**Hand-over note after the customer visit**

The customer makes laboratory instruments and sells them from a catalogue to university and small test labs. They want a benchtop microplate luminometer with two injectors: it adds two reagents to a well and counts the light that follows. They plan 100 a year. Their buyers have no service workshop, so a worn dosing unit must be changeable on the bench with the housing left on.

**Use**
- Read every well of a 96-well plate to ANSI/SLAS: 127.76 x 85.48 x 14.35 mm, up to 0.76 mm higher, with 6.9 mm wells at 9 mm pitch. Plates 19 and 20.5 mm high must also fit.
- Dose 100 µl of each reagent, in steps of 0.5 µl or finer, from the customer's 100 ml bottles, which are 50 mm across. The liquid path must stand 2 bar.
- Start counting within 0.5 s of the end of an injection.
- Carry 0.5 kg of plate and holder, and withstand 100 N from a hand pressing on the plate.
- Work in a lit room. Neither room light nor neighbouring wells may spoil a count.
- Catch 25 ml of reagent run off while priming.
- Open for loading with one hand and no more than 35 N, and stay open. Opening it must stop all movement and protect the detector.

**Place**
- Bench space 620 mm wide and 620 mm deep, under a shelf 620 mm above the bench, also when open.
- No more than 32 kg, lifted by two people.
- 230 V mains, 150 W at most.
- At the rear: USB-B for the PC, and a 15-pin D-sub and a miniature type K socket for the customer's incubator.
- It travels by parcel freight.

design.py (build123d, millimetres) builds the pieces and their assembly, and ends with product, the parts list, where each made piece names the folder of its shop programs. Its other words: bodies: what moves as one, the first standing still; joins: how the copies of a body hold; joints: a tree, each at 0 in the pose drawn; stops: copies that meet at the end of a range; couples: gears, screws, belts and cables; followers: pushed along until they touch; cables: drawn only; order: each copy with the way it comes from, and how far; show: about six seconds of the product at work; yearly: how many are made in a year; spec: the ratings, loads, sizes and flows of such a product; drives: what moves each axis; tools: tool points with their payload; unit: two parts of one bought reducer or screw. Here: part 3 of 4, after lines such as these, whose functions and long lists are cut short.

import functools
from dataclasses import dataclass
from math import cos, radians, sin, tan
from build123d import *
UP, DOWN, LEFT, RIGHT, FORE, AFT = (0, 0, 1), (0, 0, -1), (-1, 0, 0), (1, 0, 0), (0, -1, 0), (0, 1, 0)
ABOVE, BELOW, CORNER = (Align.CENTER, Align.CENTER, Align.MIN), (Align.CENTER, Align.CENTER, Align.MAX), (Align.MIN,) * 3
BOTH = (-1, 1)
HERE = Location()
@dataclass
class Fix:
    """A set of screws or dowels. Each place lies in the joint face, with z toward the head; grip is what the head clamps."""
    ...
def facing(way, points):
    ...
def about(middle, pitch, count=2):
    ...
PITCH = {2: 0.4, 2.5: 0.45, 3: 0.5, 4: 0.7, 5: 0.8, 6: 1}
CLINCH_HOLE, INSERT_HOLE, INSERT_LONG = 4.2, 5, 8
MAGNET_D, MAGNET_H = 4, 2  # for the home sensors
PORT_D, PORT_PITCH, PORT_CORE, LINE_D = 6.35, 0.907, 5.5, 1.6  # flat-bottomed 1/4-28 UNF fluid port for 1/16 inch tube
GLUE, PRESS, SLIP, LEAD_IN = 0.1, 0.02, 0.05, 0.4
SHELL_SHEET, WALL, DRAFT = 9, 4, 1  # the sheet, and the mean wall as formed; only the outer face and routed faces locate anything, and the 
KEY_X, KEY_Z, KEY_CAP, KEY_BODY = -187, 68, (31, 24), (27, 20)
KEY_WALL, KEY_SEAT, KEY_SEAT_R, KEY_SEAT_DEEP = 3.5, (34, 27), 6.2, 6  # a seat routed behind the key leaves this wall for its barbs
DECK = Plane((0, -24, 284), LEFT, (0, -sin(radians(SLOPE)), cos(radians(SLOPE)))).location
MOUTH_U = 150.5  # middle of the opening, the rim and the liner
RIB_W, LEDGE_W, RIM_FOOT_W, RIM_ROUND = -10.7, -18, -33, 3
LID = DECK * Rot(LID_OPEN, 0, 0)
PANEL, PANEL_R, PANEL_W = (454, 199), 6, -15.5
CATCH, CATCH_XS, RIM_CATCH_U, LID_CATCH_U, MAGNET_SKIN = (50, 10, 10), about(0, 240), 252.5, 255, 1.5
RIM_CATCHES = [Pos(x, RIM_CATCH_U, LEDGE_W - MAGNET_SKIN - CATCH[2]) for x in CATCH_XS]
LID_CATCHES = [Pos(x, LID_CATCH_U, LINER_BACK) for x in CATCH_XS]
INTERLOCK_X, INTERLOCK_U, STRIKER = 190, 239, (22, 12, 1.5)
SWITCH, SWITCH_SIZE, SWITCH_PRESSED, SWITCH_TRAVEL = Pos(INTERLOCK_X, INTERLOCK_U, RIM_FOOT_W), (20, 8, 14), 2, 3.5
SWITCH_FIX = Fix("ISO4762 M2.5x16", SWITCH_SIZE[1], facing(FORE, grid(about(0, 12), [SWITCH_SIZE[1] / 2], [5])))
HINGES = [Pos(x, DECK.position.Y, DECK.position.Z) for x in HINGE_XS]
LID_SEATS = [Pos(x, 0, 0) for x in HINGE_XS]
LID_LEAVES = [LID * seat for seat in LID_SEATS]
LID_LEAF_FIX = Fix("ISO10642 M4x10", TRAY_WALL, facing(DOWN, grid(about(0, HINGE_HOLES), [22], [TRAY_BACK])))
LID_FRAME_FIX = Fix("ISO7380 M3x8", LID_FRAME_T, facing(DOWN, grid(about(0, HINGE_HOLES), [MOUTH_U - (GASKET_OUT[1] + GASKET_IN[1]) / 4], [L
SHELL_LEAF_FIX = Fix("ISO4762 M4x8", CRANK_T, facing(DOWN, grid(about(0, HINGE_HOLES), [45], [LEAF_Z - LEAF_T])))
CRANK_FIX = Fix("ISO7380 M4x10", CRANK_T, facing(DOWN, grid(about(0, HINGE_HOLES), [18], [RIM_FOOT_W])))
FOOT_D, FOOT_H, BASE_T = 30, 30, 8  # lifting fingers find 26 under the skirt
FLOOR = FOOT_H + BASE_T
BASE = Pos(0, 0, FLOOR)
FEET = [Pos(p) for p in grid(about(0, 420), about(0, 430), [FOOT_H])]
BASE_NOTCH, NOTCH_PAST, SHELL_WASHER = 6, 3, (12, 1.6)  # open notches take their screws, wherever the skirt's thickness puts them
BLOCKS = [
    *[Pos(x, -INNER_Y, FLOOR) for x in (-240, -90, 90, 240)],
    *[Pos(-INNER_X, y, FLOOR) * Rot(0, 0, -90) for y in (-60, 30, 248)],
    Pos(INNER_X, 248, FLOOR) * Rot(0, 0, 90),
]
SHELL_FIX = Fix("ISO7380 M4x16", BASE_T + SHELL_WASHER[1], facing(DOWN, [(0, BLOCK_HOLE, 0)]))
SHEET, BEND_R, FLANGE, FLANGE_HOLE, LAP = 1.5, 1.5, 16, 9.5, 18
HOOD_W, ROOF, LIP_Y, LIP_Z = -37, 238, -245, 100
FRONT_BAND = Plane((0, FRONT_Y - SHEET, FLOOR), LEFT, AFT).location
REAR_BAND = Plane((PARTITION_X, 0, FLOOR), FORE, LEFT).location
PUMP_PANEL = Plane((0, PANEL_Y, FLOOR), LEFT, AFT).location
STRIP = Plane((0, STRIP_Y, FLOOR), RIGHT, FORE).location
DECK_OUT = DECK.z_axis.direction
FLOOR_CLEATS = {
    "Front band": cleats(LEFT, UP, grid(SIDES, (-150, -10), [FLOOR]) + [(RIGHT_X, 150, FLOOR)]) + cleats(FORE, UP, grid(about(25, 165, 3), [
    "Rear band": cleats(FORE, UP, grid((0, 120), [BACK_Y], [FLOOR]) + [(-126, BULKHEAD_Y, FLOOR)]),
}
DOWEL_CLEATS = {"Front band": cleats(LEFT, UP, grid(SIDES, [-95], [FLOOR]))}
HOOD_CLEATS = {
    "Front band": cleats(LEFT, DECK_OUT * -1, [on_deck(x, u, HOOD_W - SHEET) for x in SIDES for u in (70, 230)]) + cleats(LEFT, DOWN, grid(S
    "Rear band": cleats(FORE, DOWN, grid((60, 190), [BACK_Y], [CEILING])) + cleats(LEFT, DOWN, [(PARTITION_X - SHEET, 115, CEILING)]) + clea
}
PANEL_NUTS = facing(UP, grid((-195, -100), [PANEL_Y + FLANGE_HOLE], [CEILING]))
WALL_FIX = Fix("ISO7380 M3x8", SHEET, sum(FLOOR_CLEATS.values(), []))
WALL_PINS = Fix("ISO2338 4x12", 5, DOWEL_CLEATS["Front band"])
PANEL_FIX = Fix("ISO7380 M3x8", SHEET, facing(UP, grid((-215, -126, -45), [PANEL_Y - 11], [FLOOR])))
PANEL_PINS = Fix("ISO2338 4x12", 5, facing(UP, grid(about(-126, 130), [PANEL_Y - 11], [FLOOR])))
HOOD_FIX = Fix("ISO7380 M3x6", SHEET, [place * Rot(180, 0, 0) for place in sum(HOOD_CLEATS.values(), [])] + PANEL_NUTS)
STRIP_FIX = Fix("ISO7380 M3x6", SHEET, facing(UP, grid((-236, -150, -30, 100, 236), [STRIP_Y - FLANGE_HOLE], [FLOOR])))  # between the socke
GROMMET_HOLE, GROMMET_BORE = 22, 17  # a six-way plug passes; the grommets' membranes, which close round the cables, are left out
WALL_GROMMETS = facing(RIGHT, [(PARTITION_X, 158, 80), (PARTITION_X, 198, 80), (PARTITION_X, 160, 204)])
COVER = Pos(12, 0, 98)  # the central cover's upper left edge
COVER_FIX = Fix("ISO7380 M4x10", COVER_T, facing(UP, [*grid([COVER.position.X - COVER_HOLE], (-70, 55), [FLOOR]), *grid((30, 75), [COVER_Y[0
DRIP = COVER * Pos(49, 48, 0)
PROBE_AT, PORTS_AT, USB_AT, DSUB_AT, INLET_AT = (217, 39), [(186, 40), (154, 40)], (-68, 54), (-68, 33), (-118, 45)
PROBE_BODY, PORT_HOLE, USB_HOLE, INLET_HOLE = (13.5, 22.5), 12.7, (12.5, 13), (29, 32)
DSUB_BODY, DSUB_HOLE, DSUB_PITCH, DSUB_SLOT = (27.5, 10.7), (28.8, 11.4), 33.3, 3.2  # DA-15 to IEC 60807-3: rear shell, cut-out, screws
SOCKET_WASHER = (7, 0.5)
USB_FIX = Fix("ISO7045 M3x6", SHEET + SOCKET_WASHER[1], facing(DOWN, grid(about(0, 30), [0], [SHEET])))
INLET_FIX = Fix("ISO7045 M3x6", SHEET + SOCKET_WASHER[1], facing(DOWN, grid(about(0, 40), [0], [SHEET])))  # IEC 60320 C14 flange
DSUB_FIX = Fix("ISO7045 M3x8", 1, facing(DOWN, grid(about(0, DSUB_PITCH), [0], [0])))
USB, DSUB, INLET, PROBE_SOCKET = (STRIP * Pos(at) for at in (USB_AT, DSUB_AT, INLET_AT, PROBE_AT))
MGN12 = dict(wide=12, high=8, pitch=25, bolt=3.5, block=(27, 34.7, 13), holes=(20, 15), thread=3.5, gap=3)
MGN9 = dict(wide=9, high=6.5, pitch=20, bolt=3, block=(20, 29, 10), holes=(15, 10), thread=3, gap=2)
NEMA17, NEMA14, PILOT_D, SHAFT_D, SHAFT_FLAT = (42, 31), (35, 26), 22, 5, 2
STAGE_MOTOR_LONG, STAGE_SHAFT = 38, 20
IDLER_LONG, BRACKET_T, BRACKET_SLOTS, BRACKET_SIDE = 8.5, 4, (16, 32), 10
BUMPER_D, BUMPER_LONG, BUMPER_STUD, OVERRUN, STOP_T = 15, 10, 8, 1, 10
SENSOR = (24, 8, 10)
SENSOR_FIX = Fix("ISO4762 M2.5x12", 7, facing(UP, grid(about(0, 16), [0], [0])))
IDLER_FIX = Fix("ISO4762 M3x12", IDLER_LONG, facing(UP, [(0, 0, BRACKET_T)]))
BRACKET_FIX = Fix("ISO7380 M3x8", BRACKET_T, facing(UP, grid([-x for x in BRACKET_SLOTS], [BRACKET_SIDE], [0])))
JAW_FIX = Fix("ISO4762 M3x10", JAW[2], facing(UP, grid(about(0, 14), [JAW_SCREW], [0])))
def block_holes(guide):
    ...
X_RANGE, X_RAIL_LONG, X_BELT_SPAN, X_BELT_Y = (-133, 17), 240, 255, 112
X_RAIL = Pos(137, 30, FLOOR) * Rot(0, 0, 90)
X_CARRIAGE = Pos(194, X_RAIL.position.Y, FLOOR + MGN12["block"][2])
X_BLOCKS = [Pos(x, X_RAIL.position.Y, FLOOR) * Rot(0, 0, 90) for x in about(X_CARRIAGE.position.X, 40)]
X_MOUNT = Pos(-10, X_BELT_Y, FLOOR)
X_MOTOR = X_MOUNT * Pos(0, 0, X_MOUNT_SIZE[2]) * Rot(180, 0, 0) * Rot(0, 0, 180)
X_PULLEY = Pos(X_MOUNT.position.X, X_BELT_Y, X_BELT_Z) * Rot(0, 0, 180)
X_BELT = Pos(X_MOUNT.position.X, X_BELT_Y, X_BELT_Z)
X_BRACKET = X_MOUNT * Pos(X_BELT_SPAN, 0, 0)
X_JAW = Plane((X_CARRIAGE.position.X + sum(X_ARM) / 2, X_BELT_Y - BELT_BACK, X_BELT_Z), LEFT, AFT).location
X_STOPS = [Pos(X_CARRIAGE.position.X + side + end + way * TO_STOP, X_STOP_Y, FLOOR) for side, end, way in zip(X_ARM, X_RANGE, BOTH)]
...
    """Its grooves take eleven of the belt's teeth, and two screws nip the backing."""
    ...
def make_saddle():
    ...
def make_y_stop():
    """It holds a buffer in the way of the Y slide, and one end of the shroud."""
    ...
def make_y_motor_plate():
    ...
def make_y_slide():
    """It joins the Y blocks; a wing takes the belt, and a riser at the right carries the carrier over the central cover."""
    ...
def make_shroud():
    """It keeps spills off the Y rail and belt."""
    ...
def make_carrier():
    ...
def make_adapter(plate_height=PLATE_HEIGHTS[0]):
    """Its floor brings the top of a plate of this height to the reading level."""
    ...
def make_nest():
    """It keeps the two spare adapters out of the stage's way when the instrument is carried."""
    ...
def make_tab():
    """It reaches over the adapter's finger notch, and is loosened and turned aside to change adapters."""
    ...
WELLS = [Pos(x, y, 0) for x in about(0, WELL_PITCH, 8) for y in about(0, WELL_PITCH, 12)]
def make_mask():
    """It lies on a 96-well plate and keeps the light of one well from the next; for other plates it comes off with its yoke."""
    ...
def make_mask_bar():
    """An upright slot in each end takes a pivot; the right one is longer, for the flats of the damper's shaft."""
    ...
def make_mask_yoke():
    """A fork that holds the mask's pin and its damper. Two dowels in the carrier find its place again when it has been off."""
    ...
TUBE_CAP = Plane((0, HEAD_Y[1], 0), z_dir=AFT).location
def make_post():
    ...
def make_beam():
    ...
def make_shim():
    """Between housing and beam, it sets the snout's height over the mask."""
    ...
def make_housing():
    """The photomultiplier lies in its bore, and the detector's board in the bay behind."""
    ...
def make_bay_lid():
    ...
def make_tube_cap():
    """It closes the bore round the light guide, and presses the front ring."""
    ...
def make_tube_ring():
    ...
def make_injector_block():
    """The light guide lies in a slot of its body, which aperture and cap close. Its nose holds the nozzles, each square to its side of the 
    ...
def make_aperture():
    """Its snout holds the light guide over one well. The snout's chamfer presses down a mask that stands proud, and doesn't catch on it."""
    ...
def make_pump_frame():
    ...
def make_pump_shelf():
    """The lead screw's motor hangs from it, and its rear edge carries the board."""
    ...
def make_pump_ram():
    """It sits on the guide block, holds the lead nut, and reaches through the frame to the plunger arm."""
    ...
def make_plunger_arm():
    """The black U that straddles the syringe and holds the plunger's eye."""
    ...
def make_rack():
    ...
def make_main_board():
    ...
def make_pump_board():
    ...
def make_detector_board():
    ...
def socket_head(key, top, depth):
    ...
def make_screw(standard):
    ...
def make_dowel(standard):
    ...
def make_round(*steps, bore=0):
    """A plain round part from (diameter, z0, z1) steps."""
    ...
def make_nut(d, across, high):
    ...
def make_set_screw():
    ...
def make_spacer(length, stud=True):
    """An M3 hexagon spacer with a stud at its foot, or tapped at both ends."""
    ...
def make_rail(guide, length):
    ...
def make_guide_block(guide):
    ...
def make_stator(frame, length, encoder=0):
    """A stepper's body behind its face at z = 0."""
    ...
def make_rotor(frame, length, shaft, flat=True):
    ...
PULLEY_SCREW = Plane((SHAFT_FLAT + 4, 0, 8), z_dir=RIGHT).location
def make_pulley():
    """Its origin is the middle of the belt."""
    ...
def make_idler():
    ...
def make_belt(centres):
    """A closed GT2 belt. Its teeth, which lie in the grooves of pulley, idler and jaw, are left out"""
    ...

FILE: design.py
def make_sensor(sideways=False):
    """A shallow spot marks the face that senses."""
    with BuildPart() as sensor:
        slab(SENSOR[:2], 1, 0, SENSOR[2])
        hole(MAGNET_D, -0.3, 0, facing(AFT, [(0, SENSOR[1] / 2, SENSOR[2] / 2)]) if sideways else [Pos(0, 0, SENSOR[2])])
        cleared(SENSOR_FIX, SENSOR[2])
    return sensor.part


SWITCH_TIP, SWITCH_COLLAR = PANEL_W - STRIKER[2] + SWITCH_PRESSED - RIM_FOOT_W, (8, 9.5)


def make_switch():
    with BuildPart() as switch:
        slab(SWITCH_SIZE[:2], 0.5, 0, SWITCH_SIZE[2])
        hole(4.7, SWITCH_COLLAR[0] - SWITCH_TRAVEL, SWITCH_COLLAR[1])
        hole(3.1, SWITCH_COLLAR[1], SWITCH_SIZE[2])
        cleared(SWITCH_FIX)
    return switch.part


def make_detent():
    """A ball plunger; its ball bears on the adapter at z = 0."""
    with BuildPart() as detent:
        rod(4, 0.8, 6.5)
        with Locations((0, 0, 1.25)):
            Sphere(1.25)
        socket_head(2, 6.5, 2)
    return detent.part


def make_damper():
    with BuildPart() as case:
        rod(DAMPER_D, 0, DAMPER_LONG)
        hole(DAMPER_SHAFT + SLIP, 1.5, DAMPER_LONG)
        hole(DAMPER_D - 2, 1.5, DAMPER_LONG - 1.5)
    return case.part


def make_damper_rotor():
    flats = (FORK_X[1] - FORK_GAP / 2 - 0.5, DAMPER_REACH)
    with BuildPart() as rotor:
        rod(DAMPER_SHAFT, 1.55, DAMPER_REACH)
        rod(DAMPER_D - 2.2, 1.55, DAMPER_LONG - 1.55)
        for side in BOTH:
            block(about(side * (PIN_D + 1) / 2, 1), about(0, DAMPER_SHAFT), flats, Mode.SUBTRACT)
    return rotor.part


def make_transport_screw():
    d, long = LOCK_SHOULDER
    with BuildPart() as screw:
        rod(12, long, long + 6)
        with PolarLocations(6.2, 18):
            hole(1.2, long, long + 6)
        rod(d, 0, long)
        rod(LOCK_THREAD[0], -LOCK_THREAD[1], 0)
    return screw.part


def make_microplate():
    wide, long, high = PLATE
    with BuildPart() as plate:
        slab((wide, long), 3.2, 0, 2.5)
        slab(inset((wide, long), 1.5), 2, 2.5, high)
        hole(WELL_D, high - 11, high, WELLS)
    return plate.part


def make_valve():
    with BuildPart() as valve:
        rod(VALVE_D, 0, VALVE_T)
        rod(VALVE_PILOT[0], -VALVE_PILOT[1], 0)
        fillet(at_level(valve, VALVE_T), 3)
        chamfer(at_level(valve, -VALVE_PILOT[1]), LEAD_IN)
        hole(PLUG_D + 0.05, -VALVE_PILOT[1], VALVE_T - 3)
        located(VALVE_PIN)
        hole(PORT_D, 0, VALVE_D / 2, VALVE_PORTS)
        hole(1, -VALVE_PORT_R, 0, VALVE_PORTS)
        cleared(VALVE_FIX, VALVE_T)
    return valve.part


def make_valve_plug():
    """Its passage joins the syringe to the outlet, or, turned, to the inlet."""
    with BuildPart() as plug:
        rod(PLUG_D, 0.05, VALVE_T - 3.05)
        hole(1, -VALVE_PORT_R - 0.5, 0, VALVE_PORTS[1:])
        with BuildSketch():
            Circle(SHAFT_D / 2)
            with Locations((SHAFT_FLAT, 0)):
                Rectangle(SHAFT_D, SHAFT_D, align=(Align.MIN, Align.CENTER), mode=Mode.SUBTRACT)
        extrude(amount=7, mode=Mode.SUBTRACT)
    return plug.part


def make_fitting():
    with BuildPart() as fitting:
        rod(PORT_D, 0, 9)
        rod(9.5, 9, 18)
        with PolarLocations(5, 12):
            hole(1.2, 10, 18)
        hole(LINE_D + 0.05, 0, 18)
    return fitting.part


def make_barrel():
    with BuildPart() as barrel:
        rod(PORT_D, -8, 0)
        rod(BARREL_D + 1, -15, -8)
        rod(BARREL_D, BARREL_END, -15)
        hole(BORE_1ML, BARREL_END, BARREL_TOP)
        hole(1, BARREL_TOP, 0)
    return barrel.part


def make_plunger():
    eye = facing(FORE, [(0, 0, EYE_Z - SYRINGE.position.Z)])
    with BuildPart() as plunger:
        rod(BORE_1ML - 0.04, BARREL_TOP - 7, BARREL_TOP - TIP_GAP)
        rod(2.5, eye[0].position.Z, BARREL_TOP - 7)
        rod(7, *about(0, EYE_T), eye)
        hole(3.6, *about(0, EYE_T), eye)  # the eye finds its place under the barrel before it is clamped
    return plunger.part


def make_lead_nut():
    with BuildPart() as nut:
        rod(NUT_D, -RAM_H + 2, 0)
        with BuildSketch():
            SlotOverall(19, 11, rotation=90)
        extrude(amount=NUT_FIX.grip)
        hole(LEAD_SCREW[0] + 0.1, -RAM_H, NUT_FIX.grip)
        cleared(NUT_FIX)
    return nut.part


NOZZLE_LONG = 39


def make_nozzle():
    return make_round((LINE_D, -NEEDLE, 0), (5, 0, 2.2), (PORT_D, 2.2, 12.5), (10.5, 12.5, 30), (8, 30, NOZZLE_LONG), bore=0.6)


def make_light_guide():
    with BuildPart() as guide:
        with BuildLine(Plane.YZ):
            FilletPolyline((0, GUIDE_FACE), (0, 0), (HEAD_Y[1] + CAP_T + RING_SEAT, 0), radius=GUIDE_BEND)
        with BuildSketch(Plane.XY.offset(GUIDE_FACE)):
            Circle(GUIDE_D / 2)
        sweep()
    return guide.part


def make_bottle():
    with BuildPart() as bottle:
        rod(BOTTLE_D, 0, BOTTLE_H)
        fillet(at_level(bottle, 0), 2)
        hole(BOTTLE_D - 2, 1.5, BOTTLE_H - CAP_H - 1)
        hole(BOTTLE_D - 2 * BOTTLE_PITCH, 1.5, BOTTLE_H)
    return bottle.part


def make_bottle_cap():
    top = BOTTLE_H + CAP_TOP
    with BuildPart() as cap:
        rod(BOTTLE_D + 4, top - CAP_H, top)
        rod(8, top, top + CAP_BOSS)
        hole(BOTTLE_D, top - CAP_H, BOTTLE_H)
        hole(LINE_D + 0.1, BOTTLE_H, top + CAP_BOSS)
    return cap.part


def make_box(size, r=0.5):
    with BuildPart() as part:
        slab(size[:2], r, 0, size[2])
    return part.part


def make_key():
    with BuildPart() as key:
        slab(KEY_CAP, 0.8, 0, 1.5)
        slab(KEY_BODY, 2, -WALL - 10, 0)
        for side in BOTH:
            block(about(side * KEY_BODY[0] / 2, 1), about(0, 6), (-KEY_WALL - 2, -KEY_WALL - 0.1))
    return key.part


def make_probe_socket():
    with BuildPart() as socket:
        slab((15.5, 24), 0.5, -2.5, 0)
        slab(PROBE_BODY, 0.4, 0, 12)
        for side, blade in zip(BOTH, (3.4, 2.6)):  # the minus blade is the wider
            block(about(0, 0.9), about(side * 3.95, blade), (-2.5, 9), Mode.SUBTRACT)
            block(about(0, 6), about(side * PROBE_BODY[1] / 2, 1), (SHEET + 0.05, SHEET + 2))
    return socket.part


def make_port_plug():
    with BuildPart() as plug:
        rod(16, -2.5, 0)
        fillet(at_level(plug, -2.5), 2)
        hole(6, -2.5, -1.9)
        rod(PORT_HOLE - 0.1, 0, 8)
        rod(PORT_HOLE + 0.7, SHEET + 0.05, SHEET + 1.5)
        hole(PORT_HOLE - 2.5, 0, 8)
    return plug.part


def make_usb_socket():
    with BuildPart() as socket:
        slab((38, 15), 6, SHEET, SHEET + 7)
        slab((16, 15), 2, SHEET + 7, SHEET + 20)
        slab(inset(USB_HOLE, 0.3), 0.5, 0, SHEET)
        with BuildSketch() as mouth:  # USB 2.0 type B
            Rectangle(8.45, 7.78)
            chamfer(mouth.vertices().group_by(Axis.X)[0], 1.5)
            Rectangle(3.2, 5.6, mode=Mode.SUBTRACT)
        extrude(amount=9, mode=Mode.SUBTRACT)
        tapped(USB_FIX, through=7)
    return socket.part


def dsub_shell(wall=0):
    with BuildSketch(mode=Mode.PRIVATE) as shell:  # DA-15 female
        Trapezoid(25.4, 7.9, 80, rotation=180)
        fillet(shell.vertices(), 2)
        if wall:
            offset(amount=wall)
    return shell.sketch_local


def make_dust_cap():
    with BuildPart() as cap:
        extrude(Plane.XY.offset(-1.5) * dsub_shell(0.7), 5.3, dir=DOWN)
        extrude(dsub_shell(-PRESS), 6, dir=DOWN, mode=Mode.SUBTRACT)
    return cap.part


def make_dsub():
    with BuildPart() as socket:
        slab((39.2, 12.5), 1, -DSUB_FIX.grip, 0)
        extrude(dsub_shell(), 6, dir=DOWN)
        slab(DSUB_BODY, 2, 0, 10)
        hole(1.1, -6, -1, [Pos(x, y, 0) for y, count in ((1.42, 8), (-1.42, 7)) for x in about(0, 2.74, count)])
        cleared(DSUB_FIX)
    return socket.part


def make_inlet():
    with BuildPart() as inlet:
        slab(inset(INLET_HOLE, 0.25), 2.5, -1.5, 28)
        slab((48, 12), 5, SHEET, SHEET + 5)
        with BuildSketch(Plane.XY.offset(-1.5)) as mouth, Locations((0, -6)):  # IEC 60320 C14
            Rectangle(24.5, 16.5)
            chamfer(mouth.vertices().group_by(Axis.Y)[0], 4.5)
        extrude(amount=17, mode=Mode.SUBTRACT)
        for x, y in ((-7, -4), (7, -4), (0, -8)):
            block(about(x, 2), about(y, 4), (2, 16))
        block(about(0, 24), (4, 4.6), (-1.5, -0.5), Mode.SUBTRACT)
        tapped(INLET_FIX, through=5)
    return inlet.part


def make_supply():
    wide, long, high = SUPPLY_SIZE
    with BuildPart() as supply:
        Box(wide, long, high, align=ABOVE)
        block(about(0, wide - 3), (long / 2 - 16, long / 2), (10, high), Mode.SUBTRACT)
        block(about(0, 68), (long / 2 - 14, long / 2 - 1), (10, 21))
        with BuildSketch(Plane.XY.offset(high)), Locations((0, -8)), GridLocations(28, 10, 3, 12):
            SlotOverall(22, 4)
        extrude(amount=-1, mode=Mode.SUBTRACT)
        tapped(SUPPLY_FIX, through=5)
    return supply.part


def make_lug():
    """A ring terminal with its barrel toward +x."""
    with BuildPart() as lug:
        rod(8, 0, LUG_T)
        block((0, 8), about(0, 4), (0, LUG_T))
        block((7, LUG_LONG), about(0, LUG_BARREL), (0, LUG_BARREL))
        hole(4.3, 0, LUG_T)
    return lug.part


def make_clip():
    """A self-adhesive clip for a lead that runs along x."""
    with BuildPart() as clip:
        block(about(0, 10), about(0, 14), (0, 1))
        block(about(0, 8), about(0, 9.5), (0, 7.5))
        block(about(0, 8), about(0, 7.5), (3, 6.5), Mode.SUBTRACT)
    return clip.part


def make_cable_clamp():
    """A bar whose shallow mouth presses the flat cables onto what it is screwed to."""
    with BuildPart() as clamp:
        slab(CLAMP[:2], 2, 0, CLAMP[2])
        block(about(0, CLAMP[0]), about(0, CLAMP_MOUTH), (0, RIBBON_T), Mode.SUBTRACT)
        cleared(CLAMP_FIX)
    return clamp.part


def make_socket(kind):
    """A JST header with its keyed plug in it."""
    pitch, ends, wide, high, thick, top = SOCKET_SERIES[kind[:2]]
    long = pitch * int(kind[2:]) + ends
    with BuildPart() as socket:
        Box(long, wide, high, align=ABOVE)
        Box(long - 1.6, thick, top, align=ABOVE)
    return socket.part


# ---- Where the pieces stand


def pumps(place=HERE):
    return [pump * place for pump in PUMPS]


def in_pumps(fix, place=HERE):
    return fix.on(*pumps(place))


def joined(*fixes):
    return Fix(fixes[0].standard, fixes[0].grip, [place for fix in fixes for place in fix.places])


SCREWS = {
    "Shell screw": SHELL_FIX.on(*BLOCKS), "Lid hinge screw": LID_LEAF_FIX.on(*LID_LEAVES), "Shell hinge screw": SHELL_LEAF_FIX.on(*HINGES),
    "Lid frame screw": LID_FRAME_FIX.on(*LID_LEAVES), "Hinge bracket screw": CRANK_FIX.on(*[DECK * seat for seat in LID_SEATS]), "Switch screw": SWITCH_FIX.on(DECK * SWITCH),
    "Wall screw": WALL_FIX, "Pump panel screw": PANEL_FIX, "Hood screw": HOOD_FIX, "Cover screw": COVER_FIX, "Rear panel screw": STRIP_FIX,
    "Socket screw": joined(USB_FIX.on(USB), INLET_FIX.on(INLET)), "D-sub screw": DSUB_FIX.on(DSUB), "Clamp screw": CLAMP_FIX.on(*CLAMPS),
    "X rail screw": X_RAIL_FIX.on(X_RAIL), "Y rail screw": Y_RAIL_FIX.on(SADDLE), "X block screw": BLOCK_FIX.on(*X_BLOCKS), "Y block screw": BLOCK_FIX.on(*Y_BLOCKS),
    "X mount screw": X_MOUNT_FIX.on(X_MOUNT), "X motor screw": X_MOTOR_FIX.on(X_MOTOR), "Y motor screw": Y_MOTOR_FIX.on(Y_MOTOR), "Y plate screw": Y_PLATE_FIX.on(Y_MOTOR),
    "Bracket screw": joined(BRACKET_FIX.on(X_BRACKET), Y_BRACKET_FIX.on(Y_BRACKET_FOOT)), "Idler screw": IDLER_FIX.on(X_BRACKET, Y_BRACKET_FOOT), "Jaw screw": JAW_FIX.on(X_JAW, Y_JAW),
    "Stage sensor screw": SENSOR_FIX.on(X_SENSOR, Y_SENSOR), "Saddle screw": SADDLE_FIX.on(SADDLE), "Shroud screw": SHROUD_FIX.on(*Y_STOPS),
    "X stop screw": X_STOP_FIX.on(*X_STOPS), "Y stop screw": Y_STOP_FIX.on(*Y_STOPS), "Cap screw": CAP_FIX.on(HEAD),
    "Carrier screw": CARRIER_FIX.on(CARRIER), "Tab screw": TAB_FIX.on(*[CARRIER * tab for tab in TABS]), "Yoke screw": YOKE_FIX.on(CARRIER * PIVOT), "Mask screw": MASK_FIX.on(CARRIER * PIVOT),
    "Post screw": POST_FIX.on(*POSTS), "Beam screw": BEAM_FIX.on(*POSTS), "Housing screw": HOUSING_FIX.on(HEAD), "Injector block screw": HEAD_FIX.on(HEAD),
    "Aperture screw": APERTURE_FIX.on(HEAD), "Bay lid screw": BAY_LID_FIX.on(HEAD), "Detector board screw": DETECTOR_BOARD_FIX.on(HEAD * DETECTOR_BOARD),
    "Pump screw": in_pumps(PUMP_FIX), "Valve screw": in_pumps(VALVE_FIX, VALVE), "Valve motor screw": in_pumps(VALVE_MOTOR_FIX, VALVE_MOTOR),
    "Pump rail screw": in_pumps(PUMP_RAIL_FIX, PUMP_RAIL), "Ram screw": in_pumps(RAM_FIX, PUMP_BLOCK), "Lead nut screw": in_pumps(NUT_FIX, LEAD_NUT),
    "Plunger motor screw": in_pumps(LEAD_MOTOR_FIX, LEAD_MOTOR), "Shelf screw": in_pumps(SHELF_FIX), "Arm screw": in_pumps(ARM_FIX), "Plunger screw": in_pumps(EYE_FIX),
    "Upper spacer screw": in_pumps(UPPER_POST_FIX), "Lower spacer screw": in_pumps(LOWER_POST_FIX), "Pump board screw": in_pumps(PUMP_BOARD_FIX),
    "Pump sensor screw": in_pumps(SENSOR_FIX, PUMP_SENSOR), "Supply screw": SUPPLY_FIX.on(SUPPLY), "Main board screw": MAIN_BOARD_FIX.on(MAIN_BOARD),
    "Lug screw": EARTH_FIX.on(EARTH), "Probe screw": PROBE_FIX.on(PROBE),
}
# Each set of dowels, and the piece in which it is pressed
DOWELS = {
    "X rail dowel": (X_RAIL_PINS.on(X_RAIL), "Base"), "Y rail dowel": (Y_RAIL_PINS.on(SADDLE), "Saddle"), "Saddle dowel": (SADDLE_PINS.on(SADDLE), "X carriage"),
    "Carrier dowel": (CARRIER_PINS.on(CARRIER), "Y slide"), "Post dowel": (POST_PINS.on(*POSTS), "Post"), "Beam dowel": (BEAM_PINS.on(*POSTS), "Post"),
    "Housing dowel": (HOUSING_PINS.on(HEAD), "Housing"), "Injector block dowel": (HEAD_PINS.on(HEAD), "Housing"), "Rack pin": (RACK_PINS.on(RACK), "Base"),
    "Chamber dowel": (joined(WALL_PINS, PANEL_PINS), "Base"), "Valve dowel": (in_pumps(VALVE_PIN, VALVE), "Pump frame"),
    "Pump rail dowel": (in_pumps(PUMP_RAIL_PINS, PUMP_RAIL), "Pump frame"), "Shelf dowel": (in_pumps(SHELF_PINS), "Pump frame"),
    "Yoke dowel": (YOKE_PINS.on(CARRIER * PIVOT), "Carrier"),
}
CLEATS = [(walls, place) for kind in (HOOD_CLEATS, FLOOR_CLEATS, DOWEL_CLEATS) for walls, places in kind.items() for place in places]
NUT_SHEETS = [f"Cleat-{k + 1}" for k in range(sum(map(len, HOOD_CLEATS.values())))] + ["Pump panel-1"] * len(PANEL_NUTS + SCREWS["Pump screw"].places) + ["Shroud-1"] * 2
CLINCH_NUTS = [(sheet, place * Pos(0, 0, -SHEET) * Rot(180, 0, 0)) for sheet, place in zip(NUT_SHEETS, HOOD_FIX.places + SCREWS["Pump screw"].places + CLAMP_FIX.on(CLAMPS[1]).places)]
BUMPERS = [stop * seat for stop, seat in zip(X_STOPS + Y_STOPS, X_STOP_SEATS + Y_STOP_SEATS)]
INSERTS = SCREWS["Shell screw"].places + SCREWS["Hinge bracket screw"].places

BOARDS = {"Main board-1": (MAIN_BOARD, MAIN_SOCKETS), "Detector board-1": (HEAD * DETECTOR_BOARD, DETECTOR_SOCKETS),
          **{f"Pump board-{k + 1}": (place, PUMP_SOCKETS) for k, place in enumerate(pumps(PUMP_BOARD))}}
SOCKETS = [(board, ref, kind, place * Pos(x, y, BOARD_T) * Rot(0, 0, turn)) for board, (place, sockets) in BOARDS.items() for ref, (kind, x, y, turn) in sockets.items()]
MAGNETS = [X_CARRIAGE * X_MAGNET, SLIDE * Y_MAGNET, *pumps(PUMP_MAGNET)]
PMT = HEAD * Plane((0, PMT_Y, 0), z_dir=AFT).location


def screws(name):
    fix = SCREWS[name]
    return [place * Pos(0, 0, fix.grip) * make_screw(fix.standard) for place in fix.places]


def dowels(name):
    pins = DOWELS[name][0]
    return [place * Pos(0, 0, pins.grip - pins.length) * make_dowel(pins.standard) for place in pins.places]


def each(places, piece):
    return [place * piece for place in places]


def sockets(kind):
    return each([place for _, _, its, place in SOCKETS if its == kind], make_socket(kind))


if __name__ == "__main__":
    assembly = Compound(children=[
        BASE * make_base(),  # Base-1
        *each(FEET, make_round((FOOT_D, -FOOT_H, 0), (6, 0, BASE_T - 0.5))),  # Foot
        HERE * make_shell(),  # Shell-1
        DECK * make_rim(),  # Rim-1
        *each(BLOCKS, make_shell_block()),  # Shell block
        *each([place * Pos(0, 0, BASE_T) for place in SCREWS["Shell screw"].places], make_round((SHELL_WASHER[0], 0, SHELL_WASHER[1]), bore=4.3)),  # Shell washer
        *each(HINGES, make_hinge_bracket()),  # Hinge bracket
        *each(INSERTS, make_round((INSERT_HOLE, -INSERT_LONG, 0), bore=4)),  # Insert
        KEY.location * make_key(),  # Key-1
        DECK * SWITCH * make_switch(),  # Lid switch-1
        DECK * SWITCH * make_round((3, SWITCH_COLLAR[0], SWITCH_TIP), (4.5, *SWITCH_COLLAR)),  # Switch plunger-1
        *each([DECK * place for place in RIM_CATCHES] + [LID * place for place in LID_CATCHES], make_box(CATCH)),  # Catch magnet
        *each(HINGES, make_fixed_leaf()),  # Fixed leaf
        *each(LID_LEAVES, make_lid_leaf()),  # Lid leaf
        LID * make_lid_skin(),  # Lid skin-1
        LID * make_lid_tray(),  # Lid tray-1
        LID * make_liner(),  # Liner-1
        LID * make_gasket(),  # Gasket-1
        LID * make_lid_frame(),  # Lid frame-1
        LID * Pos(INTERLOCK_X, INTERLOCK_U, PANEL_W - STRIKER[2]) * make_box(STRIKER),  # Striker-1
        FRONT_BAND * make_front_band(),  # Front band-1
        REAR_BAND * make_rear_band(),  # Rear band-1
        *each([place for _, place in CLEATS], make_cleat()),  # Cleat
        BASE * make_floor_tape(),  # Floor tape-1
        HERE * make_hood_tape(),  # Hood tape-1
        PUMP_PANEL * make_pump_panel(),  # Pump panel-1
        HOOD * make_hood(),  # Hood-1
        DECK * Pos(0, MOUTH_U, HOOD_W) * make_seal(),  # Seal-1
        *each([place for _, place in CLINCH_NUTS], make_round((CLINCH_HOLE, -0.9, 0), (6.3, 0, 1.5), bore=3)),  # Clinch nut
        *each([*WALL_GROMMETS, HEAD * BAY_GROMMET, *BULKHEAD_GROMMETS], make_round((GROMMET_HOLE + 3, 0, 2), (GROMMET_HOLE, -SHEET, 0), (GROMMET_HOLE + 1.5, -SHEET - 2, -SHEET), bore=GROMMET_BORE)),  # Grommet
        COVER * make_cover(),  # Central cover-1
        LOCK_NUT * make_round((LOCK_CLINCH, -0.9, 0), (7.9, 0, 2), bore=LOCK_THREAD[0]),  # Transport nut-1
        LOCK_PARKED * make_transport_screw(),  # Transport screw-1
        DRIP * make_drip_tray(),  # Drip tray-1
        STRIP * make_rear_panel(),  # Rear panel-1
        PROBE_SOCKET * make_probe_socket(),  # Thermocouple socket-1
        *each([STRIP * Pos(at) for at in PORTS_AT], make_port_plug()),  # Port plug
        USB * make_usb_socket(),  # USB socket-1
        DSUB * make_dsub(),  # D-sub socket-1
        *each([place * Pos(0, 0, -SHEET - 2.4) * Rot(0, 0, 30) for place in SCREWS["D-sub screw"].places], make_nut(3, 5.5, 2.4)),  # D-sub nut
        DSUB * make_dust_cap(),  # Dust cap-1
        *each([place * Pos(0, 0, SHEET) for place in SCREWS["Socket screw"].places], make_round((SOCKET_WASHER[0], 0, SOCKET_WASHER[1]), bore=3.2)),  # Socket washer
        INLET * make_inlet(),  # Mains inlet-1
        X_RAIL * make_rail(MGN12, X_RAIL_LONG),  # X rail-1
        *each(X_BLOCKS, make_guide_block(MGN12)),  # X block
        X_CARRIAGE * make_x_carriage(),  # X carriage-1
        X_MOUNT * make_x_mount(),  # X motor mount-1
        *each([X_MOTOR, Y_MOTOR], make_stator(NEMA17, STAGE_MOTOR_LONG)),  # Stage motor
        *each([X_MOTOR, Y_MOTOR * Rot(0, 0, 180)], make_rotor(NEMA17, STAGE_MOTOR_LONG, STAGE_SHAFT)),  # Stage rotor
        *each([X_PULLEY, Y_PULLEY], make_pulley()),  # Pulley
        *each([X_PULLEY * PULLEY_SCREW, Y_PULLEY * PULLEY_SCREW], make_set_screw()),  # Pulley screw
        *each([X_BRACKET, Y_BRACKET], make_idler_bracket()),  # Idler bracket
        *each([X_BELT * Pos(X_BELT_SPAN, 0, 0), Y_BELT * Pos(Y_BELT_SPAN, 0, 0)], make_idler()),  # Idler
        *each([X_BELT * Pos(X_BELT_SPAN, 0, 0), Y_BELT * Pos(Y_BELT_SPAN, 0, 0)], make_round((5.2, *about(0, IDLER_LONG)), (7, -3, 3), bore=3.05)),  # Idler bearing
        X_BELT * make_belt(X_BELT_SPAN),  # X belt-1
        Y_BELT * make_belt(Y_BELT_SPAN),  # Y belt-1
        *each([X_JAW, Y_JAW], make_belt_jaw()),  # Belt jaw
        *each(X_STOPS, make_x_stop()),  # X stop
        *each(Y_STOPS, make_y_stop()),  # Y stop
        *each(BUMPERS, make_round((BUMPER_D, 0, BUMPER_LONG), (4, -BUMPER_STUD, 0))),  # Bumper
        *each([X_SENSOR, Y_SENSOR], make_sensor()),  # Home sensor
        *each(pumps(PUMP_SENSOR), make_sensor(sideways=True)),  # Pump sensor
        *each(MAGNETS, make_round((MAGNET_D, 0, MAGNET_H))),  # Magnet
        SADDLE * make_saddle(),  # Saddle-1
        SADDLE * make_rail(MGN12, Y_RAIL_LONG),  # Y rail-1
        *each(Y_BLOCKS, make_guide_block(MGN12)),  # Y block
        Y_MOTOR * make_y_motor_plate(),  # Y motor plate-1
        SLIDE * make_y_slide(),  # Y slide-1
        SADDLE * make_shroud(),  # Shroud-1
        *each(CLAMPS, make_cable_clamp()),  # Cable clamp
        CARRIER * make_carrier(),  # Carrier-1
        *each([CARRIER * place for place in DETENTS], make_detent()),  # Ball plunger
        CARRIER * Pos(0, 0, -ADAPTER_DEEP) * make_adapter(),  # Adapter 14-1
        SPARES[0] * make_adapter(PLATE_HEIGHTS[1]),  # Adapter 19-1
        SPARES[1] * make_adapter(PLATE_HEIGHTS[2]),  # Adapter 20-1
        NEST * make_nest(),  # Nest-1
        *each([CARRIER * tab for tab in TABS], make_tab()),  # Tab
        CARRIER * Pos(0, 0, PLATE_TOP - PLATE[2]) * make_microplate(),  # Microplate-1
        CARRIER * PIVOT * make_mask_yoke(),  # Mask yoke-1
        CARRIER * PIVOT * make_mask_bar(),  # Mask bar-1
        CARRIER * PIVOT * MASK_PIN * Pos(0, 0, 0.7) * make_dowel("ISO2338 3x12"),  # Mask pin-1
        CARRIER * PIVOT * DAMPER * make_damper(),  # Mask damper-1
        CARRIER * PIVOT * DAMPER * make_damper_rotor(),  # Damper rotor-1
        CARRIER * make_mask(),  # Mask-1
        *each(POSTS, make_post()),  # Post
        BEAM * make_beam(),  # Beam-1
        HEAD * make_shim(),  # Shim-1
        HEAD * make_housing(),  # Housing-1
        HEAD * make_bay_lid(),  # Bay lid-1
        PMT * make_round((PMT_D, 0, PMT_LONG)),  # Photomultiplier-1
        PMT * make_round((SHIELD_D[0] - SLIP, *about(PMT_LONG / 2, SHIELD_LONG)), bore=PMT_D + SLIP),  # Tube wrap-1
        PMT * make_round((SHIELD_D[1], *about(PMT_LONG / 2, SHIELD_LONG)), bore=SHIELD_D[0]),  # Magnetic shield-1
        PMT * make_round((RING[0], PMT_LONG, PMT_LONG + 13)),  # Tube base-1
        *each([PMT * Pos(0, 0, z - RING_T / 2) for z in about(PMT_LONG / 2, PMT_LONG + RING_FITTED)], make_tube_ring()),  # Tube ring
        HEAD * TUBE_CAP * make_tube_cap(),  # Tube cap-1
        HEAD * make_injector_block(),  # Injector block-1
        HEAD * make_aperture(),  # Aperture-1
        HEAD * make_light_guide(),  # Light guide-1
        *each([HEAD * place for place in NOZZLES], make_nozzle()),  # Nozzle
        HEAD * DETECTOR_BOARD * make_detector_board(),  # Detector board-1
        *each(PUMPS, make_pump_frame()),  # Pump frame
        *each(PUMPS, make_pump_shelf()),  # Pump shelf
        *each(PUMPS, make_pump_ram()),  # Pump ram
        *each(PUMPS, make_plunger_arm()),  # Plunger arm
        *each(pumps(PUMP_RAIL), make_rail(MGN9, PUMP_RAIL_LONG)),  # Pump rail
        *each(pumps(PUMP_BLOCK), make_guide_block(MGN9)),  # Pump block
        *each(pumps(LEAD_MOTOR), make_stator(NEMA17, LEAD_MOTOR_LONG)),  # Plunger motor
        *each(pumps(LEAD_MOTOR), make_rotor(NEMA17, LEAD_MOTOR_LONG, LEAD_SCREW[1], flat=False)),  # Lead screw
        *each(pumps(LEAD_NUT), make_lead_nut()),  # Lead nut
        *each(pumps(VALVE_MOTOR), make_stator(NEMA14, VALVE_MOTOR_LONG, ENCODER)),  # Valve motor
        *each(pumps(VALVE_MOTOR), make_rotor(NEMA14, VALVE_MOTOR_LONG, VALVE_SHAFT)),  # Valve rotor
        *each(pumps(VALVE), make_valve()),  # Valve
        *each(pumps(VALVE), make_valve_plug()),  # Valve plug
        *each([valve * port for valve in pumps(VALVE) for port in VALVE_PORTS[:2]], make_fitting()),  # Fitting
        *each(pumps(SYRINGE), make_barrel()),  # Syringe
        *each(pumps(SYRINGE), make_plunger()),  # Plunger
        *each([pump * place for pump in PUMPS for place in facing(AFT, PUMP_POSTS)], make_spacer(PUMP_DEEP, stud=False)),  # Pump spacer
        *each(pumps(PUMP_BOARD), make_pump_board()),  # Pump board
        RACK * make_rack(),  # Rack-1
        *each(BOTTLES, make_bottle()),  # Bottle
        *each(BOTTLES, make_bottle_cap()),  # Bottle cap
        SUPPLY * make_supply(),  # Supply-1
        *each([MAIN_BOARD * place * Pos(0, 0, -MAIN_POST) for place in MAIN_BOARD_FIX.places], make_spacer(MAIN_POST)),  # Board spacer
        MAIN_BOARD * make_main_board(),  # Main board-1
        *each(EARTH_LUGS, make_lug()),  # Earth lug
        *each(EARTH_WASHERS, make_round((8, 0, WASHER_T), bore=4.3)),  # Toothed washer
        PANEL_EARTH * Pos(0, 0, -SHEET) * make_round((STUD[0], 0, STUD[1])),  # Earth stud-1
        *each(EARTH_NUTS, make_nut(STUD[0], *EARTH_NUT)),  # Earth nut
        PROBE * make_lug(),  # Thermocouple-1
        *each(CLIPS, make_clip()),  # Cable clip
        *sockets("XH2"),  # Two-way socket
        *sockets("XH3"),  # Three-way socket
        *sockets("XH4"),  # Four-way socket
        *sockets("XH5"),  # Five-way socket
        *sockets("XH6"),  # Six-way socket
        *sockets("XH8"),  # Eight-way socket
        *sockets("PH4"),  # USB header
        *screws("Shell screw"),  # Shell screw
        *screws("Lid hinge screw"),  # Lid hinge screw
        *screws("Shell hinge screw"),  # Shell hinge screw
        *screws("Lid frame screw"),  # Lid frame screw
        *screws("Hinge bracket screw"),  # Hinge bracket screw
        *screws("Switch screw"),  # Switch screw
        *screws("Wall screw"),  # Wall screw
        *screws("Pump panel screw"),  # Pump panel screw
        *screws("Hood screw"),  # Hood screw
        *screws("Cover screw"),  # Cover screw
        *screws("Rear panel screw"),  # Rear panel screw
        *screws("Socket screw"),  # Socket screw
        *screws("D-sub screw"),  # D-sub screw
        *screws("X rail screw"),  # X rail screw
        *screws("Y rail screw"),  # Y rail screw
        *screws("X block screw"),  # X block screw
        *screws("Y block screw"),  # Y block screw
        *screws("X mount screw"),  # X mount screw
        *screws("X motor screw"),  # X motor screw
        *screws("Y motor screw"),  # Y motor screw
        *screws("Y plate screw"),  # Y plate screw
        *screws("Bracket screw"),  # Bracket screw
        *screws("Idler screw"),  # Idler screw
        *screws("Jaw screw"),  # Jaw screw
        *screws("Stage sensor screw"),  # Stage sensor screw
        *screws("Saddle screw"),  # Saddle screw
        *screws("X stop screw"),  # X stop screw
        *screws("Y stop screw"),  # Y stop screw
        *screws("Shroud screw"),  # Shroud screw
        *screws("Clamp screw"),  # Clamp screw
        *screws("Carrier screw"),  # Carrier screw
        *screws("Tab screw"),  # Tab screw
        *screws("Yoke screw"),  # Yoke screw
        *screws("Mask screw"),  # Mask screw
        *screws("Post screw"),  # Post screw
        *screws("Beam screw"),  # Beam screw
        *screws("Housing screw"),  # Housing screw
        *screws("Injector block screw"),  # Injector block screw
        *screws("Cap screw"),  # Cap screw
        *screws("Aperture screw"),  # Aperture screw
        *screws("Bay lid screw"),  # Bay lid screw
        *screws("Detector board screw"),  # Detector board screw
        *screws("Pump screw"),  # Pump screw
        *screws("Valve screw"),  # Valve screw
        *screws("Valve motor screw"),  # Valve motor screw
        *screws("Pump rail screw"),  # Pump rail screw
        *screws("Ram screw"),  # Ram screw
        *screws("Lead nut screw"),  # Lead nut screw
        *screws("Plunger motor screw"),  # Plunger motor screw
        *screws("Shelf screw"),  # Shelf screw
        *screws("Arm screw"),  # Arm screw
        *screws("Plunger screw"),  # Plunger screw
        *screws("Upper spacer screw"),  # Upper spacer screw
        *screws("Lower spacer screw"),  # Lower spacer screw
        *screws("Pump board screw"),  # Pump board screw
        *screws("Pump sensor screw"),  # Pump sensor screw
        *screws("Supply screw"),  # Supply screw
        *screws("Main board screw"),  # Main board screw
        *screws("Lug screw"),  # Lug screw
        *screws("Probe screw"),  # Probe screw
        *dowels("X rail dowel"),  # X rail dowel
        *dowels("Y rail dowel"),  # Y rail dowel
        *dowels("Saddle dowel"),  # Saddle dowel
        *dowels("Carrier dowel"),  # Carrier dowel
        *dowels("Yoke dowel"),  # Yoke dowel
        *dowels("Post dowel"),  # Post dowel
        *dowels("Beam dowel"),  # Beam dowel
        *dowels("Housing dowel"),  # Housing dowel
        *dowels("Injector block dowel"),  # Injector block dowel
        *dowels("Rack pin"),  # Rack pin
        *dowels("Chamber dowel"),  # Chamber dowel
        *dowels("Valve dowel"),  # Valve dowel
        *dowels("Pump rail dowel"),  # Pump rail dowel
        *dowels("Shelf dowel"),  # Shelf dowel
    ])

# ---- The product

RED, BLACK, ANODISED, GREY, STEEL = "#7e1022 paint", "#1b1b1d paint", "#232326 anodised", "#2b2b2f plastic", "stainless steel"
ALUMINIUM, PANEL_STEEL = "aluminium 6061-T6", "steel DC01"
SOCKET_NAMES = {"XH2": "Two-way socket", "XH3": "Three-way socket", "XH4": "Four-way socket", "XH5": "Five-way socket", "XH6": "Six-way socket", "XH8": "Eight-way socket", "PH4": "USB header"}
SOCKET_AMPS = {"XH": 3, "PH": 2}
SOCKET_COPIES = {(board, ref): f"{SOCKET_NAMES[kind]}-{sum(s[2] == kind for s in SOCKETS[:k + 1])}" for k, (board, ref, kind, _) in enumerate(SOCKETS)}
SOCKET_TOPS = {(board, ref): place * Pos(0, 0, SOCKET_SERIES[kind[:2]][-1]) for board, ref, kind, place in SOCKETS}


def made(material, finish, *names):
    return {name: {"folder": name.lower().replace(" ", "_"), "material": material, "finish": finish} for name in names}


def bought(what, finish, grams, *threads, **more):
    return {"bought": what, "finish": finish, "grams": grams, **({"threads": sum(threads, [])} if threads else {}), **more}


def thread(d, places, z0, z1, male=False):
    pitch = {**PITCH, PORT_D: PORT_PITCH, BOTTLE_D: BOTTLE_PITCH}[d]
    return [{"male": male, "d": d, "pitch": pitch, "from": (p * Pos(0, 0, z0)).position, "to": (p * Pos(0, 0, z1)).position} for p in places]


def block_threads(guide):
    return thread(3, block_holes(guide), 0, -guide["thread"])


def copies(name, numbers):
    return [f"{name}-{k}" for k in numbers]


def set_of(name, share=None):
    """All screws or dowels of a set, or with share = 1 or 2 those of the first or second axis or pump."""
    count = len((SCREWS.get(name) or DOWELS[name][0]).places)
    return copies(name, range(1, count + 1) if share is None else range((share - 1) * count // 2 + 1, share * count // 2 + 1))


def way(place):
    return [round(v, 4) for v in place.z_axis.direction]


def put(names, side=UP, travel=60, **more):
    return {"put": [names] if isinstance(names, str) else names, "from": list(side), "travel": travel, **more}


def moved(names, *path):
    return {"put": [names] if isinstance(names, str) else names, "path": [list(step) for step in path]}


def driven(name, share=None):
    """The steps that put in a set of screws or dowels, one for each direction."""
    fix, steps = SCREWS.get(name) or DOWELS[name][0], {}
    for copy in set_of(name, share):
        place = fix.places[int(copy.rpartition("-")[2]) - 1]
        steps.setdefault(tuple(way(place)), []).append(copy)
    return [put(names, side, fix.length + 2) for side, names in steps.items()]


def rail_screws(name, blocks, guide, places, slide, share=None):
    """First the screws that lie open, then, with the blocks slid aside, those that were under them."""
    step, = driven(name, share)
    holes = dict(zip(set_of(name), SCREWS[name].places))
    under = [copy for copy in step["put"] if any((holes[copy].position - place.position).length < guide["block"][1] / 2 + 3 for place in places)]
    return [{**step, "put": [copy for copy in step["put"] if copy not in under]}, {**step, "put": under, "aside": {copy: list(slide) for copy in blocks}}]


def group(name, *steps):
    return {"group": name, "steps": list(steps)}


def plugged(board):
    return put([copy for (on, _), copy in SOCKET_COPIES.items() if on == board], way(BOARDS[board][0]), 15)


def nuts_in(sheet):
    return [put(f"Clinch nut-{k + 1}", way(place), 5) for k, (on, place) in enumerate(CLINCH_NUTS) if on.startswith(sheet)]


def cleat_steps():
    steps = {}
    for k, (_, place) in enumerate(CLEATS, 1):
        steps.setdefault(tuple(way(place * Rot(90, 0, 0))), []).append(f"Cleat-{k}")
    return [put(names, side, 10) for side, names in steps.items()]


def pump_steps(k):
    return [
        group(f"valve {k}", put([f"Valve-{k}", f"Valve plug-{k}"]),
              *[put(f"Fitting-{2 * k - 1 + n}", way(VALVE * VALVE_PORTS[n]), 12) for n in (0, 1)], put([f"Syringe-{k}", f"Plunger-{k}"], DOWN, 12)),
        group(f"ram {k}", put(f"Pump ram-{k}"), put(f"Magnet-{k + 2}", LEFT, 5), put(f"Lead nut-{k}", UP, 20), *driven("Lead nut screw", k)),
        group(f"plunger drive {k}", put(f"Pump shelf-{k}"), put([f"Plunger motor-{k}", f"Lead screw-{k}"], DOWN, 80), *driven("Plunger motor screw", k), put(f"@ram {k}", UP, 40)),
        group(f"pump board {k}", put(f"Pump board-{k}"), plugged(f"Pump board-{k}")),
        group(f"pump {k}", put(f"Pump frame-{k}"), *[step for name in ("Valve dowel", "Pump rail dowel", "Shelf dowel") for step in driven(name, k)], put([f"Pump rail-{k}", f"Pump block-{k}"], AFT),
              *rail_screws("Pump rail screw", [f"Pump block-{k}"], MGN9, pumps(PUMP_BLOCK), (0, 0, -34), k),
              put(f"Pump sensor-{k}", AFT), *driven("Pump sensor screw", k), put(f"@plunger drive {k}", AFT, 80), *driven("Shelf screw", k), *driven("Ram screw", k),
              put([f"Valve motor-{k}", f"Valve rotor-{k}"], AFT), *driven("Valve motor screw", k),
              put(copies("Pump spacer", (2 * k - 1, 2 * k)), AFT, 70), *driven("Upper spacer screw", k), *driven("Lower spacer screw", k),
              put(f"@pump board {k}", AFT), *driven("Pump board screw", k), put(f"Plunger arm-{k}", FORE), *driven("Arm screw", k),
              put(f"@valve {k}", FORE), *driven("Valve screw", k), *driven("Plunger screw", k)),
    ]


def idler_steps(k, side):
    return [put(f"Idler bracket-{k}", side), *driven("Bracket screw", k), put([f"Idler-{k}", f"Idler bearing-{k}"], side), *driven("Idler screw", k)]


def motor_steps(k, holder, screws_name, side, pulley):
    back = [-v for v in side]
    return [put(holder), put([f"Stage motor-{k}", f"Stage rotor-{k}"], back), *driven(screws_name), put(f"Pulley-{k}", side, 30), put(f"Pulley screw-{k}", way(pulley * PULLEY_SCREW), 8)]


def stop_steps(axis, first):
    return [put(copies(f"{axis} stop", (1, 2))), *driven(f"{axis} stop screw"), *[put(f"Bumper-{k}", way(BUMPERS[k - 1]), 12) for k in (first, first + 1)]]


LID_OUT, LID_IN = way(LID), way(LID * Rot(180, 0, 0))
PUMP_WAY = ((0, -135, 0), (0, 0, 230))
HINGE_WAY = (LID.z_axis.direction * 3.5, LID.y_axis.direction * -70)  # a hinge's pad is lifted over the tray's edge, and drawn out through the skin's notch
# A closed belt is slipped over its pulley and its slackened idler
ORDER = [
    put("Base-1"), put(copies("Foot", range(1, 5)), DOWN, 12), *driven("X rail dowel"), *driven("Rack pin"), *driven("Chamber dowel"),
    put("Floor tape-1"), put("Nest-1"), put(["Adapter 19-1", "Adapter 20-1"]), put("Cable clamp-1"), *driven("Clamp screw", 1), put("Transport screw-1"),
    put(["X rail-1", "X block-1", "X block-2"]), *rail_screws("X rail screw", copies("X block", (1, 2)), MGN12, X_BLOCKS, (-120, 0, 0)),
    group("X drive", *motor_steps(1, "X motor mount-1", "X motor screw", DOWN, X_PULLEY)), put("@X drive"), *driven("X mount screw"),
    *idler_steps(1, UP), {"put": ["X belt-1"], "in_place": "wound"}, *stop_steps("X", 1), put("Home sensor-1"), *driven("Stage sensor screw", 1),
    group("X carriage", put("X carriage-1"), put("Magnet-1", DOWN, 5), *driven("Saddle dowel")), put("@X carriage"), *driven("X block screw"),
    moved("Belt jaw-1", (0, 2, 0), (0, 0, 40)), *driven("Jaw screw", 1),
    group("Y drive", *motor_steps(2, "Y motor plate-1", "Y motor screw", LEFT, Y_PULLEY)),
    group("Y slide", put("Y slide-1"), put("Magnet-2", DOWN, 5), *driven("Carrier dowel")),
    group("saddle", put("Saddle-1"), *driven("Y rail dowel"), put(["Y rail-1", "Y block-1", "Y block-2"]),
          *rail_screws("Y rail screw", copies("Y block", (1, 2)), MGN12, Y_BLOCKS, (0, 120, 0)),
          put("@Y drive", LEFT, 90), *driven("Y plate screw"), *idler_steps(2, LEFT), {"put": ["Y belt-1"], "in_place": "wound"},
          *stop_steps("Y", 3), put("Home sensor-2"), *driven("Stage sensor screw", 2), put("@Y slide"), *driven("Y block screw"),
          moved("Belt jaw-2", (0, 0, -2), (-40, 0, 0)), *driven("Jaw screw", 2)),
    put("@saddle", UP, 80), *driven("Saddle screw"),
    group("shroud", put("Shroud-1"), *nuts_in("Shroud")), put("@shroud"), *driven("Shroud screw"), put("Cable clamp-2"), *driven("Clamp screw", 2),
    group("cover", put("Central cover-1"), put("Transport nut-1", DOWN, 5)), put("@cover", UP, 90), *driven("Cover screw"), put("Drip tray-1"),
    group("mask", put("Mask bar-1"), put("Mask-1"), *driven("Mask screw")),
    group("mask hinge", put("Mask yoke-1"), put("@mask"), put("Mask pin-1", LEFT, 16), put(["Mask damper-1", "Damper rotor-1"], RIGHT, 25)),

    group("carrier", put("Carrier-1"), *driven("Yoke dowel")), put("@carrier"), *driven("Carrier screw"), put("Adapter 14-1"), put(["Ball plunger-1", "Ball plunger-2"], FORE, 10), put(["Tab-1", "Tab-2"]), *driven("Tab screw"),
    put("Microplate-1"), put("@mask hinge"), *driven("Yoke screw"),
    *[group(f"post {k}", put(f"Post-{k}"), *driven("Post dowel", k), *driven("Beam dowel", k)) for k in (1, 2)], put("@post 1", UP, 20), put("@post 2", UP, 20), *driven("Post screw"),
    group("tube", put("Photomultiplier-1"), {"put": ["Tube wrap-1"], "in_place": "wound"}, put("Magnetic shield-1", FORE), put("Tube base-1", AFT)),
    group("aperture", put("Aperture-1"), put("Light guide-1", UP, 15)),
    group("injector", put("Injector block-1"), put("@aperture", DOWN), *driven("Aperture screw"), put("Tube cap-1", AFT, 15), *driven("Cap screw")),
    group("detector board", put("Detector board-1"), plugged("Detector board-1")), group("bay lid", put("Bay lid-1"), put("Grommet-4", UP, 8)),
    group("detector", put("Housing-1"), *driven("Housing dowel"), *driven("Injector block dowel"), put("Tube ring-2", FORE, 70), put("@tube", FORE, 80), put("Tube ring-1", FORE),
          put("@injector", FORE), *driven("Injector block screw"), put("@detector board"), *driven("Detector board screw"), put("@bay lid"), *driven("Bay lid screw"),
          put("Shim-1"), put("Beam-1"), *driven("Housing screw")),
    put("@detector", UP, 80), *driven("Beam screw"), *[put(f"Nozzle-{k + 1}", way(nozzle), 25) for k, nozzle in enumerate(NOZZLES)],
    put("Supply-1"), *driven("Supply screw"), put(copies("Board spacer", range(1, 7))),
    group("main board", put("Main board-1"), plugged("Main board-1")), put("@main board"), *driven("Main board screw"),
    put("Toothed washer-1"), put("Earth lug-1"), put("Toothed washer-2"), *driven("Lug screw"),
    group("walls", put("Front band-1"), put("Rear band-1", UP, 220), *cleat_steps(), *nuts_in("Cleat")),
    group("chamber", put("@walls"), put(copies("Grommet", (1, 2, 3)), RIGHT, 8), put(copies("Grommet", (5, 6, 7)), AFT, 8),
          put(copies("Cable clip", (1, 2)), LEFT, 10), put(copies("Cable clip", (3, 4)), RIGHT, 10)),
    put("@chamber", UP, 200), *driven("Wall screw"), put("Thermocouple-1"), *driven("Probe screw"),
    group("pump panel", put("Pump panel-1"), *nuts_in("Pump panel")), put("@pump panel", UP, 220), *driven("Pump panel screw"),
    group("rear panel", put("Rear panel-1"), put("Earth stud-1", DOWN, 12), put(["Thermocouple socket-1", "Port plug-1", "Port plug-2", "D-sub socket-1"], AFT, 20),
          put(["USB socket-1", "Mains inlet-1"], FORE, 20), put(copies("Socket washer", range(1, 5)), AFT, 5), *driven("Socket screw"),
          put(["D-sub nut-1", "D-sub nut-2"], FORE, 20), *driven("D-sub screw"), put("Dust cap-1", AFT, 10)),
    put("@rear panel", AFT), *driven("Rear panel screw"),
    *[put(copy, UP, 18) for copy in ("Toothed washer-3", "Earth lug-2", "Toothed washer-4", "Earth nut-1", "Earth lug-3", "Earth lug-4", "Toothed washer-5", "Earth nut-2")],
    group("hood", put("Hood-1"), put("Hood tape-1", DOWN, 130)), put("@hood", UP, 200), *driven("Hood screw"), put("Seal-1", way(DECK)),
    group("lid", put("Lid tray-1"), put("Liner-1", LID_OUT), put("Lid frame-1", LID_OUT), put(copies("Catch magnet", (3, 4)), LID_OUT, 20), put("Lid skin-1", LID_OUT, 90),
          *[moved([f"Lid leaf-{k}", f"Fixed leaf-{3 - k}"], *HINGE_WAY) for k in (1, 2)], *driven("Lid frame screw"), *driven("Lid hinge screw"), put("Gasket-1", LID_IN), put("Striker-1", LID_IN)),
    *[group(f"shell block {k}", put(f"Shell block-{k}"), put(f"Insert-{k}", DOWN, 12)) for k in range(1, 9)],
    group("rim", put("Rim-1"), put([*copies("Insert", range(9, 13)), "Catch magnet-1", "Catch magnet-2"], DECK_OUT * -1, 20),
          put(["Hinge bracket-1", "Hinge bracket-2"], DECK_OUT * -1, 20), *driven("Hinge bracket screw"), put(["Lid switch-1", "Switch plunger-1"], way(DECK * SWITCH_FIX.places[0]), 20), *driven("Switch screw")),
    group("housing", put("Shell-1"), moved("@rim", DECK_OUT * -40, (0, 0, -300)), *[put(f"@shell block {k}", DOWN, 50) for k in range(1, 9)], put("@lid", FORE, 120), *driven("Shell hinge screw")),
    # No lead hangs from the housing as it comes down: the switch is plugged through the mouth, and the key in front of its hole, before it is snapped in
    put("@housing", UP, 260), put(copies("Shell washer", range(1, 9)), DOWN, 5), *driven("Shell screw"), put("Key-1", way(KEY.location), 20),
    # Each pump is lowered through the opening, plugged in front of its window, and pushed home; it comes out the same way once the rack is lifted off
    *pump_steps(1), *pump_steps(2), *[moved(names, *PUMP_WAY) for names in ("@pump 1", "@pump 2", set_of("Pump screw"))],
    put("Rack-1", UP, 230), *[put([f"Bottle-{k}", f"Bottle cap-{k}"], UP, 230) for k in (1, 2)],
]

BODIES = {
    "frame": [],
    "saddle": ["X block-1", "X block-2", "X carriage-1", "Magnet-1", "Belt jaw-1", "Saddle-1", "Y rail-1", "Y motor plate-1", "Stage motor-2", "Idler bracket-2", "Idler bearing-2", "Y belt-1",
               "Bumper-3", "Bumper-4", "Home sensor-2", "Cable clamp-2", "Shroud-1", "Y stop-1", "Y stop-2", *set_of("Jaw screw", 1),
               *[f"Clinch nut-{k + 1}" for k, (sheet, _) in enumerate(CLINCH_NUTS) if sheet == "Shroud-1"],
               *[copy for name in ("X block screw", "Saddle screw", "Saddle dowel", "Y rail screw", "Y rail dowel", "Y motor screw", "Y plate screw", "Y stop screw", "Shroud screw") for copy in set_of(name)],
               *[copy for name in ("Bracket screw", "Idler screw", "Stage sensor screw", "Clamp screw") for copy in set_of(name, 2)]],
    "carrier": ["Y block-1", "Y block-2", "Y slide-1", "Magnet-2", "Belt jaw-2", "Carrier-1", "Adapter 14-1", "Microplate-1", "Mask yoke-1", "Mask pin-1", "Mask damper-1", *set_of("Jaw screw", 2),
                *[copy for name in ("Ball plunger", "Tab") for copy in copies(name, (1, 2))],
                *[copy for name in ("Y block screw", "Carrier screw", "Carrier dowel", "Tab screw", "Yoke screw", "Yoke dowel") for copy in set_of(name)]],
    "mask": ["Mask-1", "Mask bar-1", "Damper rotor-1", *set_of("Mask screw")],
    "lid": ["Lid skin-1", "Lid tray-1", "Liner-1", "Lid frame-1", "Gasket-1", "Striker-1", "Catch magnet-3", "Catch magnet-4", "Lid leaf-1", "Lid leaf-2",
            *set_of("Lid hinge screw"), *set_of("Lid frame screw")],
    "interlock": ["Switch plunger-1"],
    **{f"{axis} rotor": [f"Stage rotor-{k}", f"Pulley-{k}", f"Pulley screw-{k}"] for k, axis in ((1, "X"), (2, "Y"))},
    **{f"{axis} idler": [f"Idler-{k}"] for k, axis in ((1, "X"), (2, "Y"))},
    **{f"plunger {k}": [f"Pump block-{k}", f"Pump ram-{k}", f"Lead nut-{k}", f"Plunger arm-{k}", f"Plunger-{k}", f"Magnet-{k + 2}",
                        *[copy for name in ("Ram screw", "Lead nut screw", "Arm screw", "Plunger screw") for copy in set_of(name, k)]] for k in (1, 2)},
    **{f"lead screw {k}": [f"Lead screw-{k}"] for k in (1, 2)},
    **{f"valve {k}": [f"Valve rotor-{k}", f"Valve plug-{k}"] for k in (1, 2)},
}


def joint(name, kind, on, place, axis, moves=None, **more):
    return {"name": name, "type": kind, "on": on, "moves": moves or name, "at": place.position, "axis": list(axis), **more}


def both(name, value):
    return {f"{name} {k}": value for k in (1, 2)}


def run(d, points, body="frame"):
    """Points and directions along a line of straight runs, with bends of 3.2 diameters' radius."""
    points = [Vector(point) for point in points]
    ways = [(b - a).normalized() for a, b in zip(points, points[1:])]
    through = [(points[0], ways[0])]
    for corner, before, after in zip(points[1:], ways, ways[1:]):
        back = 3.2 * d * tan(radians(before.get_angle(after)) / 2)
        through += [(corner - before * back, before), (corner + after * back, after)]
    return [[body, list(point), list(direction)] for point, direction in through + [(points[-1], ways[-1])]]


def cable(d, finish, *points, then=()):
    """A cable on the frame; then: where it goes on, on the saddle."""
    return {"d": d, "finish": finish, "through": run(d, points) + (run(d, then, "saddle") if then else [])}


def plug(board, ref, *rise):
    """The point where a cable leaves its plug, and a point so far straight out of it."""
    return [(SOCKET_TOPS[board, ref] * Pos(0, 0, z)).position for z in (0, *rise)]


def main(ref, z):
    return plug("Main board-1", ref, z - SOCKET_TOPS["Main board-1", ref].position.Z)


TERMINAL_Y = SUPPLY.position.Y + SUPPLY_SIZE[1] / 2 - 7.5


def terminal(number, z):
    """Down onto one of the supply's seven screw terminals: L, N, earth, two minus, two plus."""
    at = Vector(about(SUPPLY.position.X, 9.5, 7)[number - 1], TERMINAL_Y, FLOOR + 21)
    return [(at.X, at.Y, z), at]


def lug(number, out):
    """The point where a wire leaves an earth lug, and a point so far straight out of it."""
    return [(EARTH_LUGS[number - 1] * Pos(LUG_LONG + x, 0, LUG_BARREL / 2)).position for x in (0, out)]
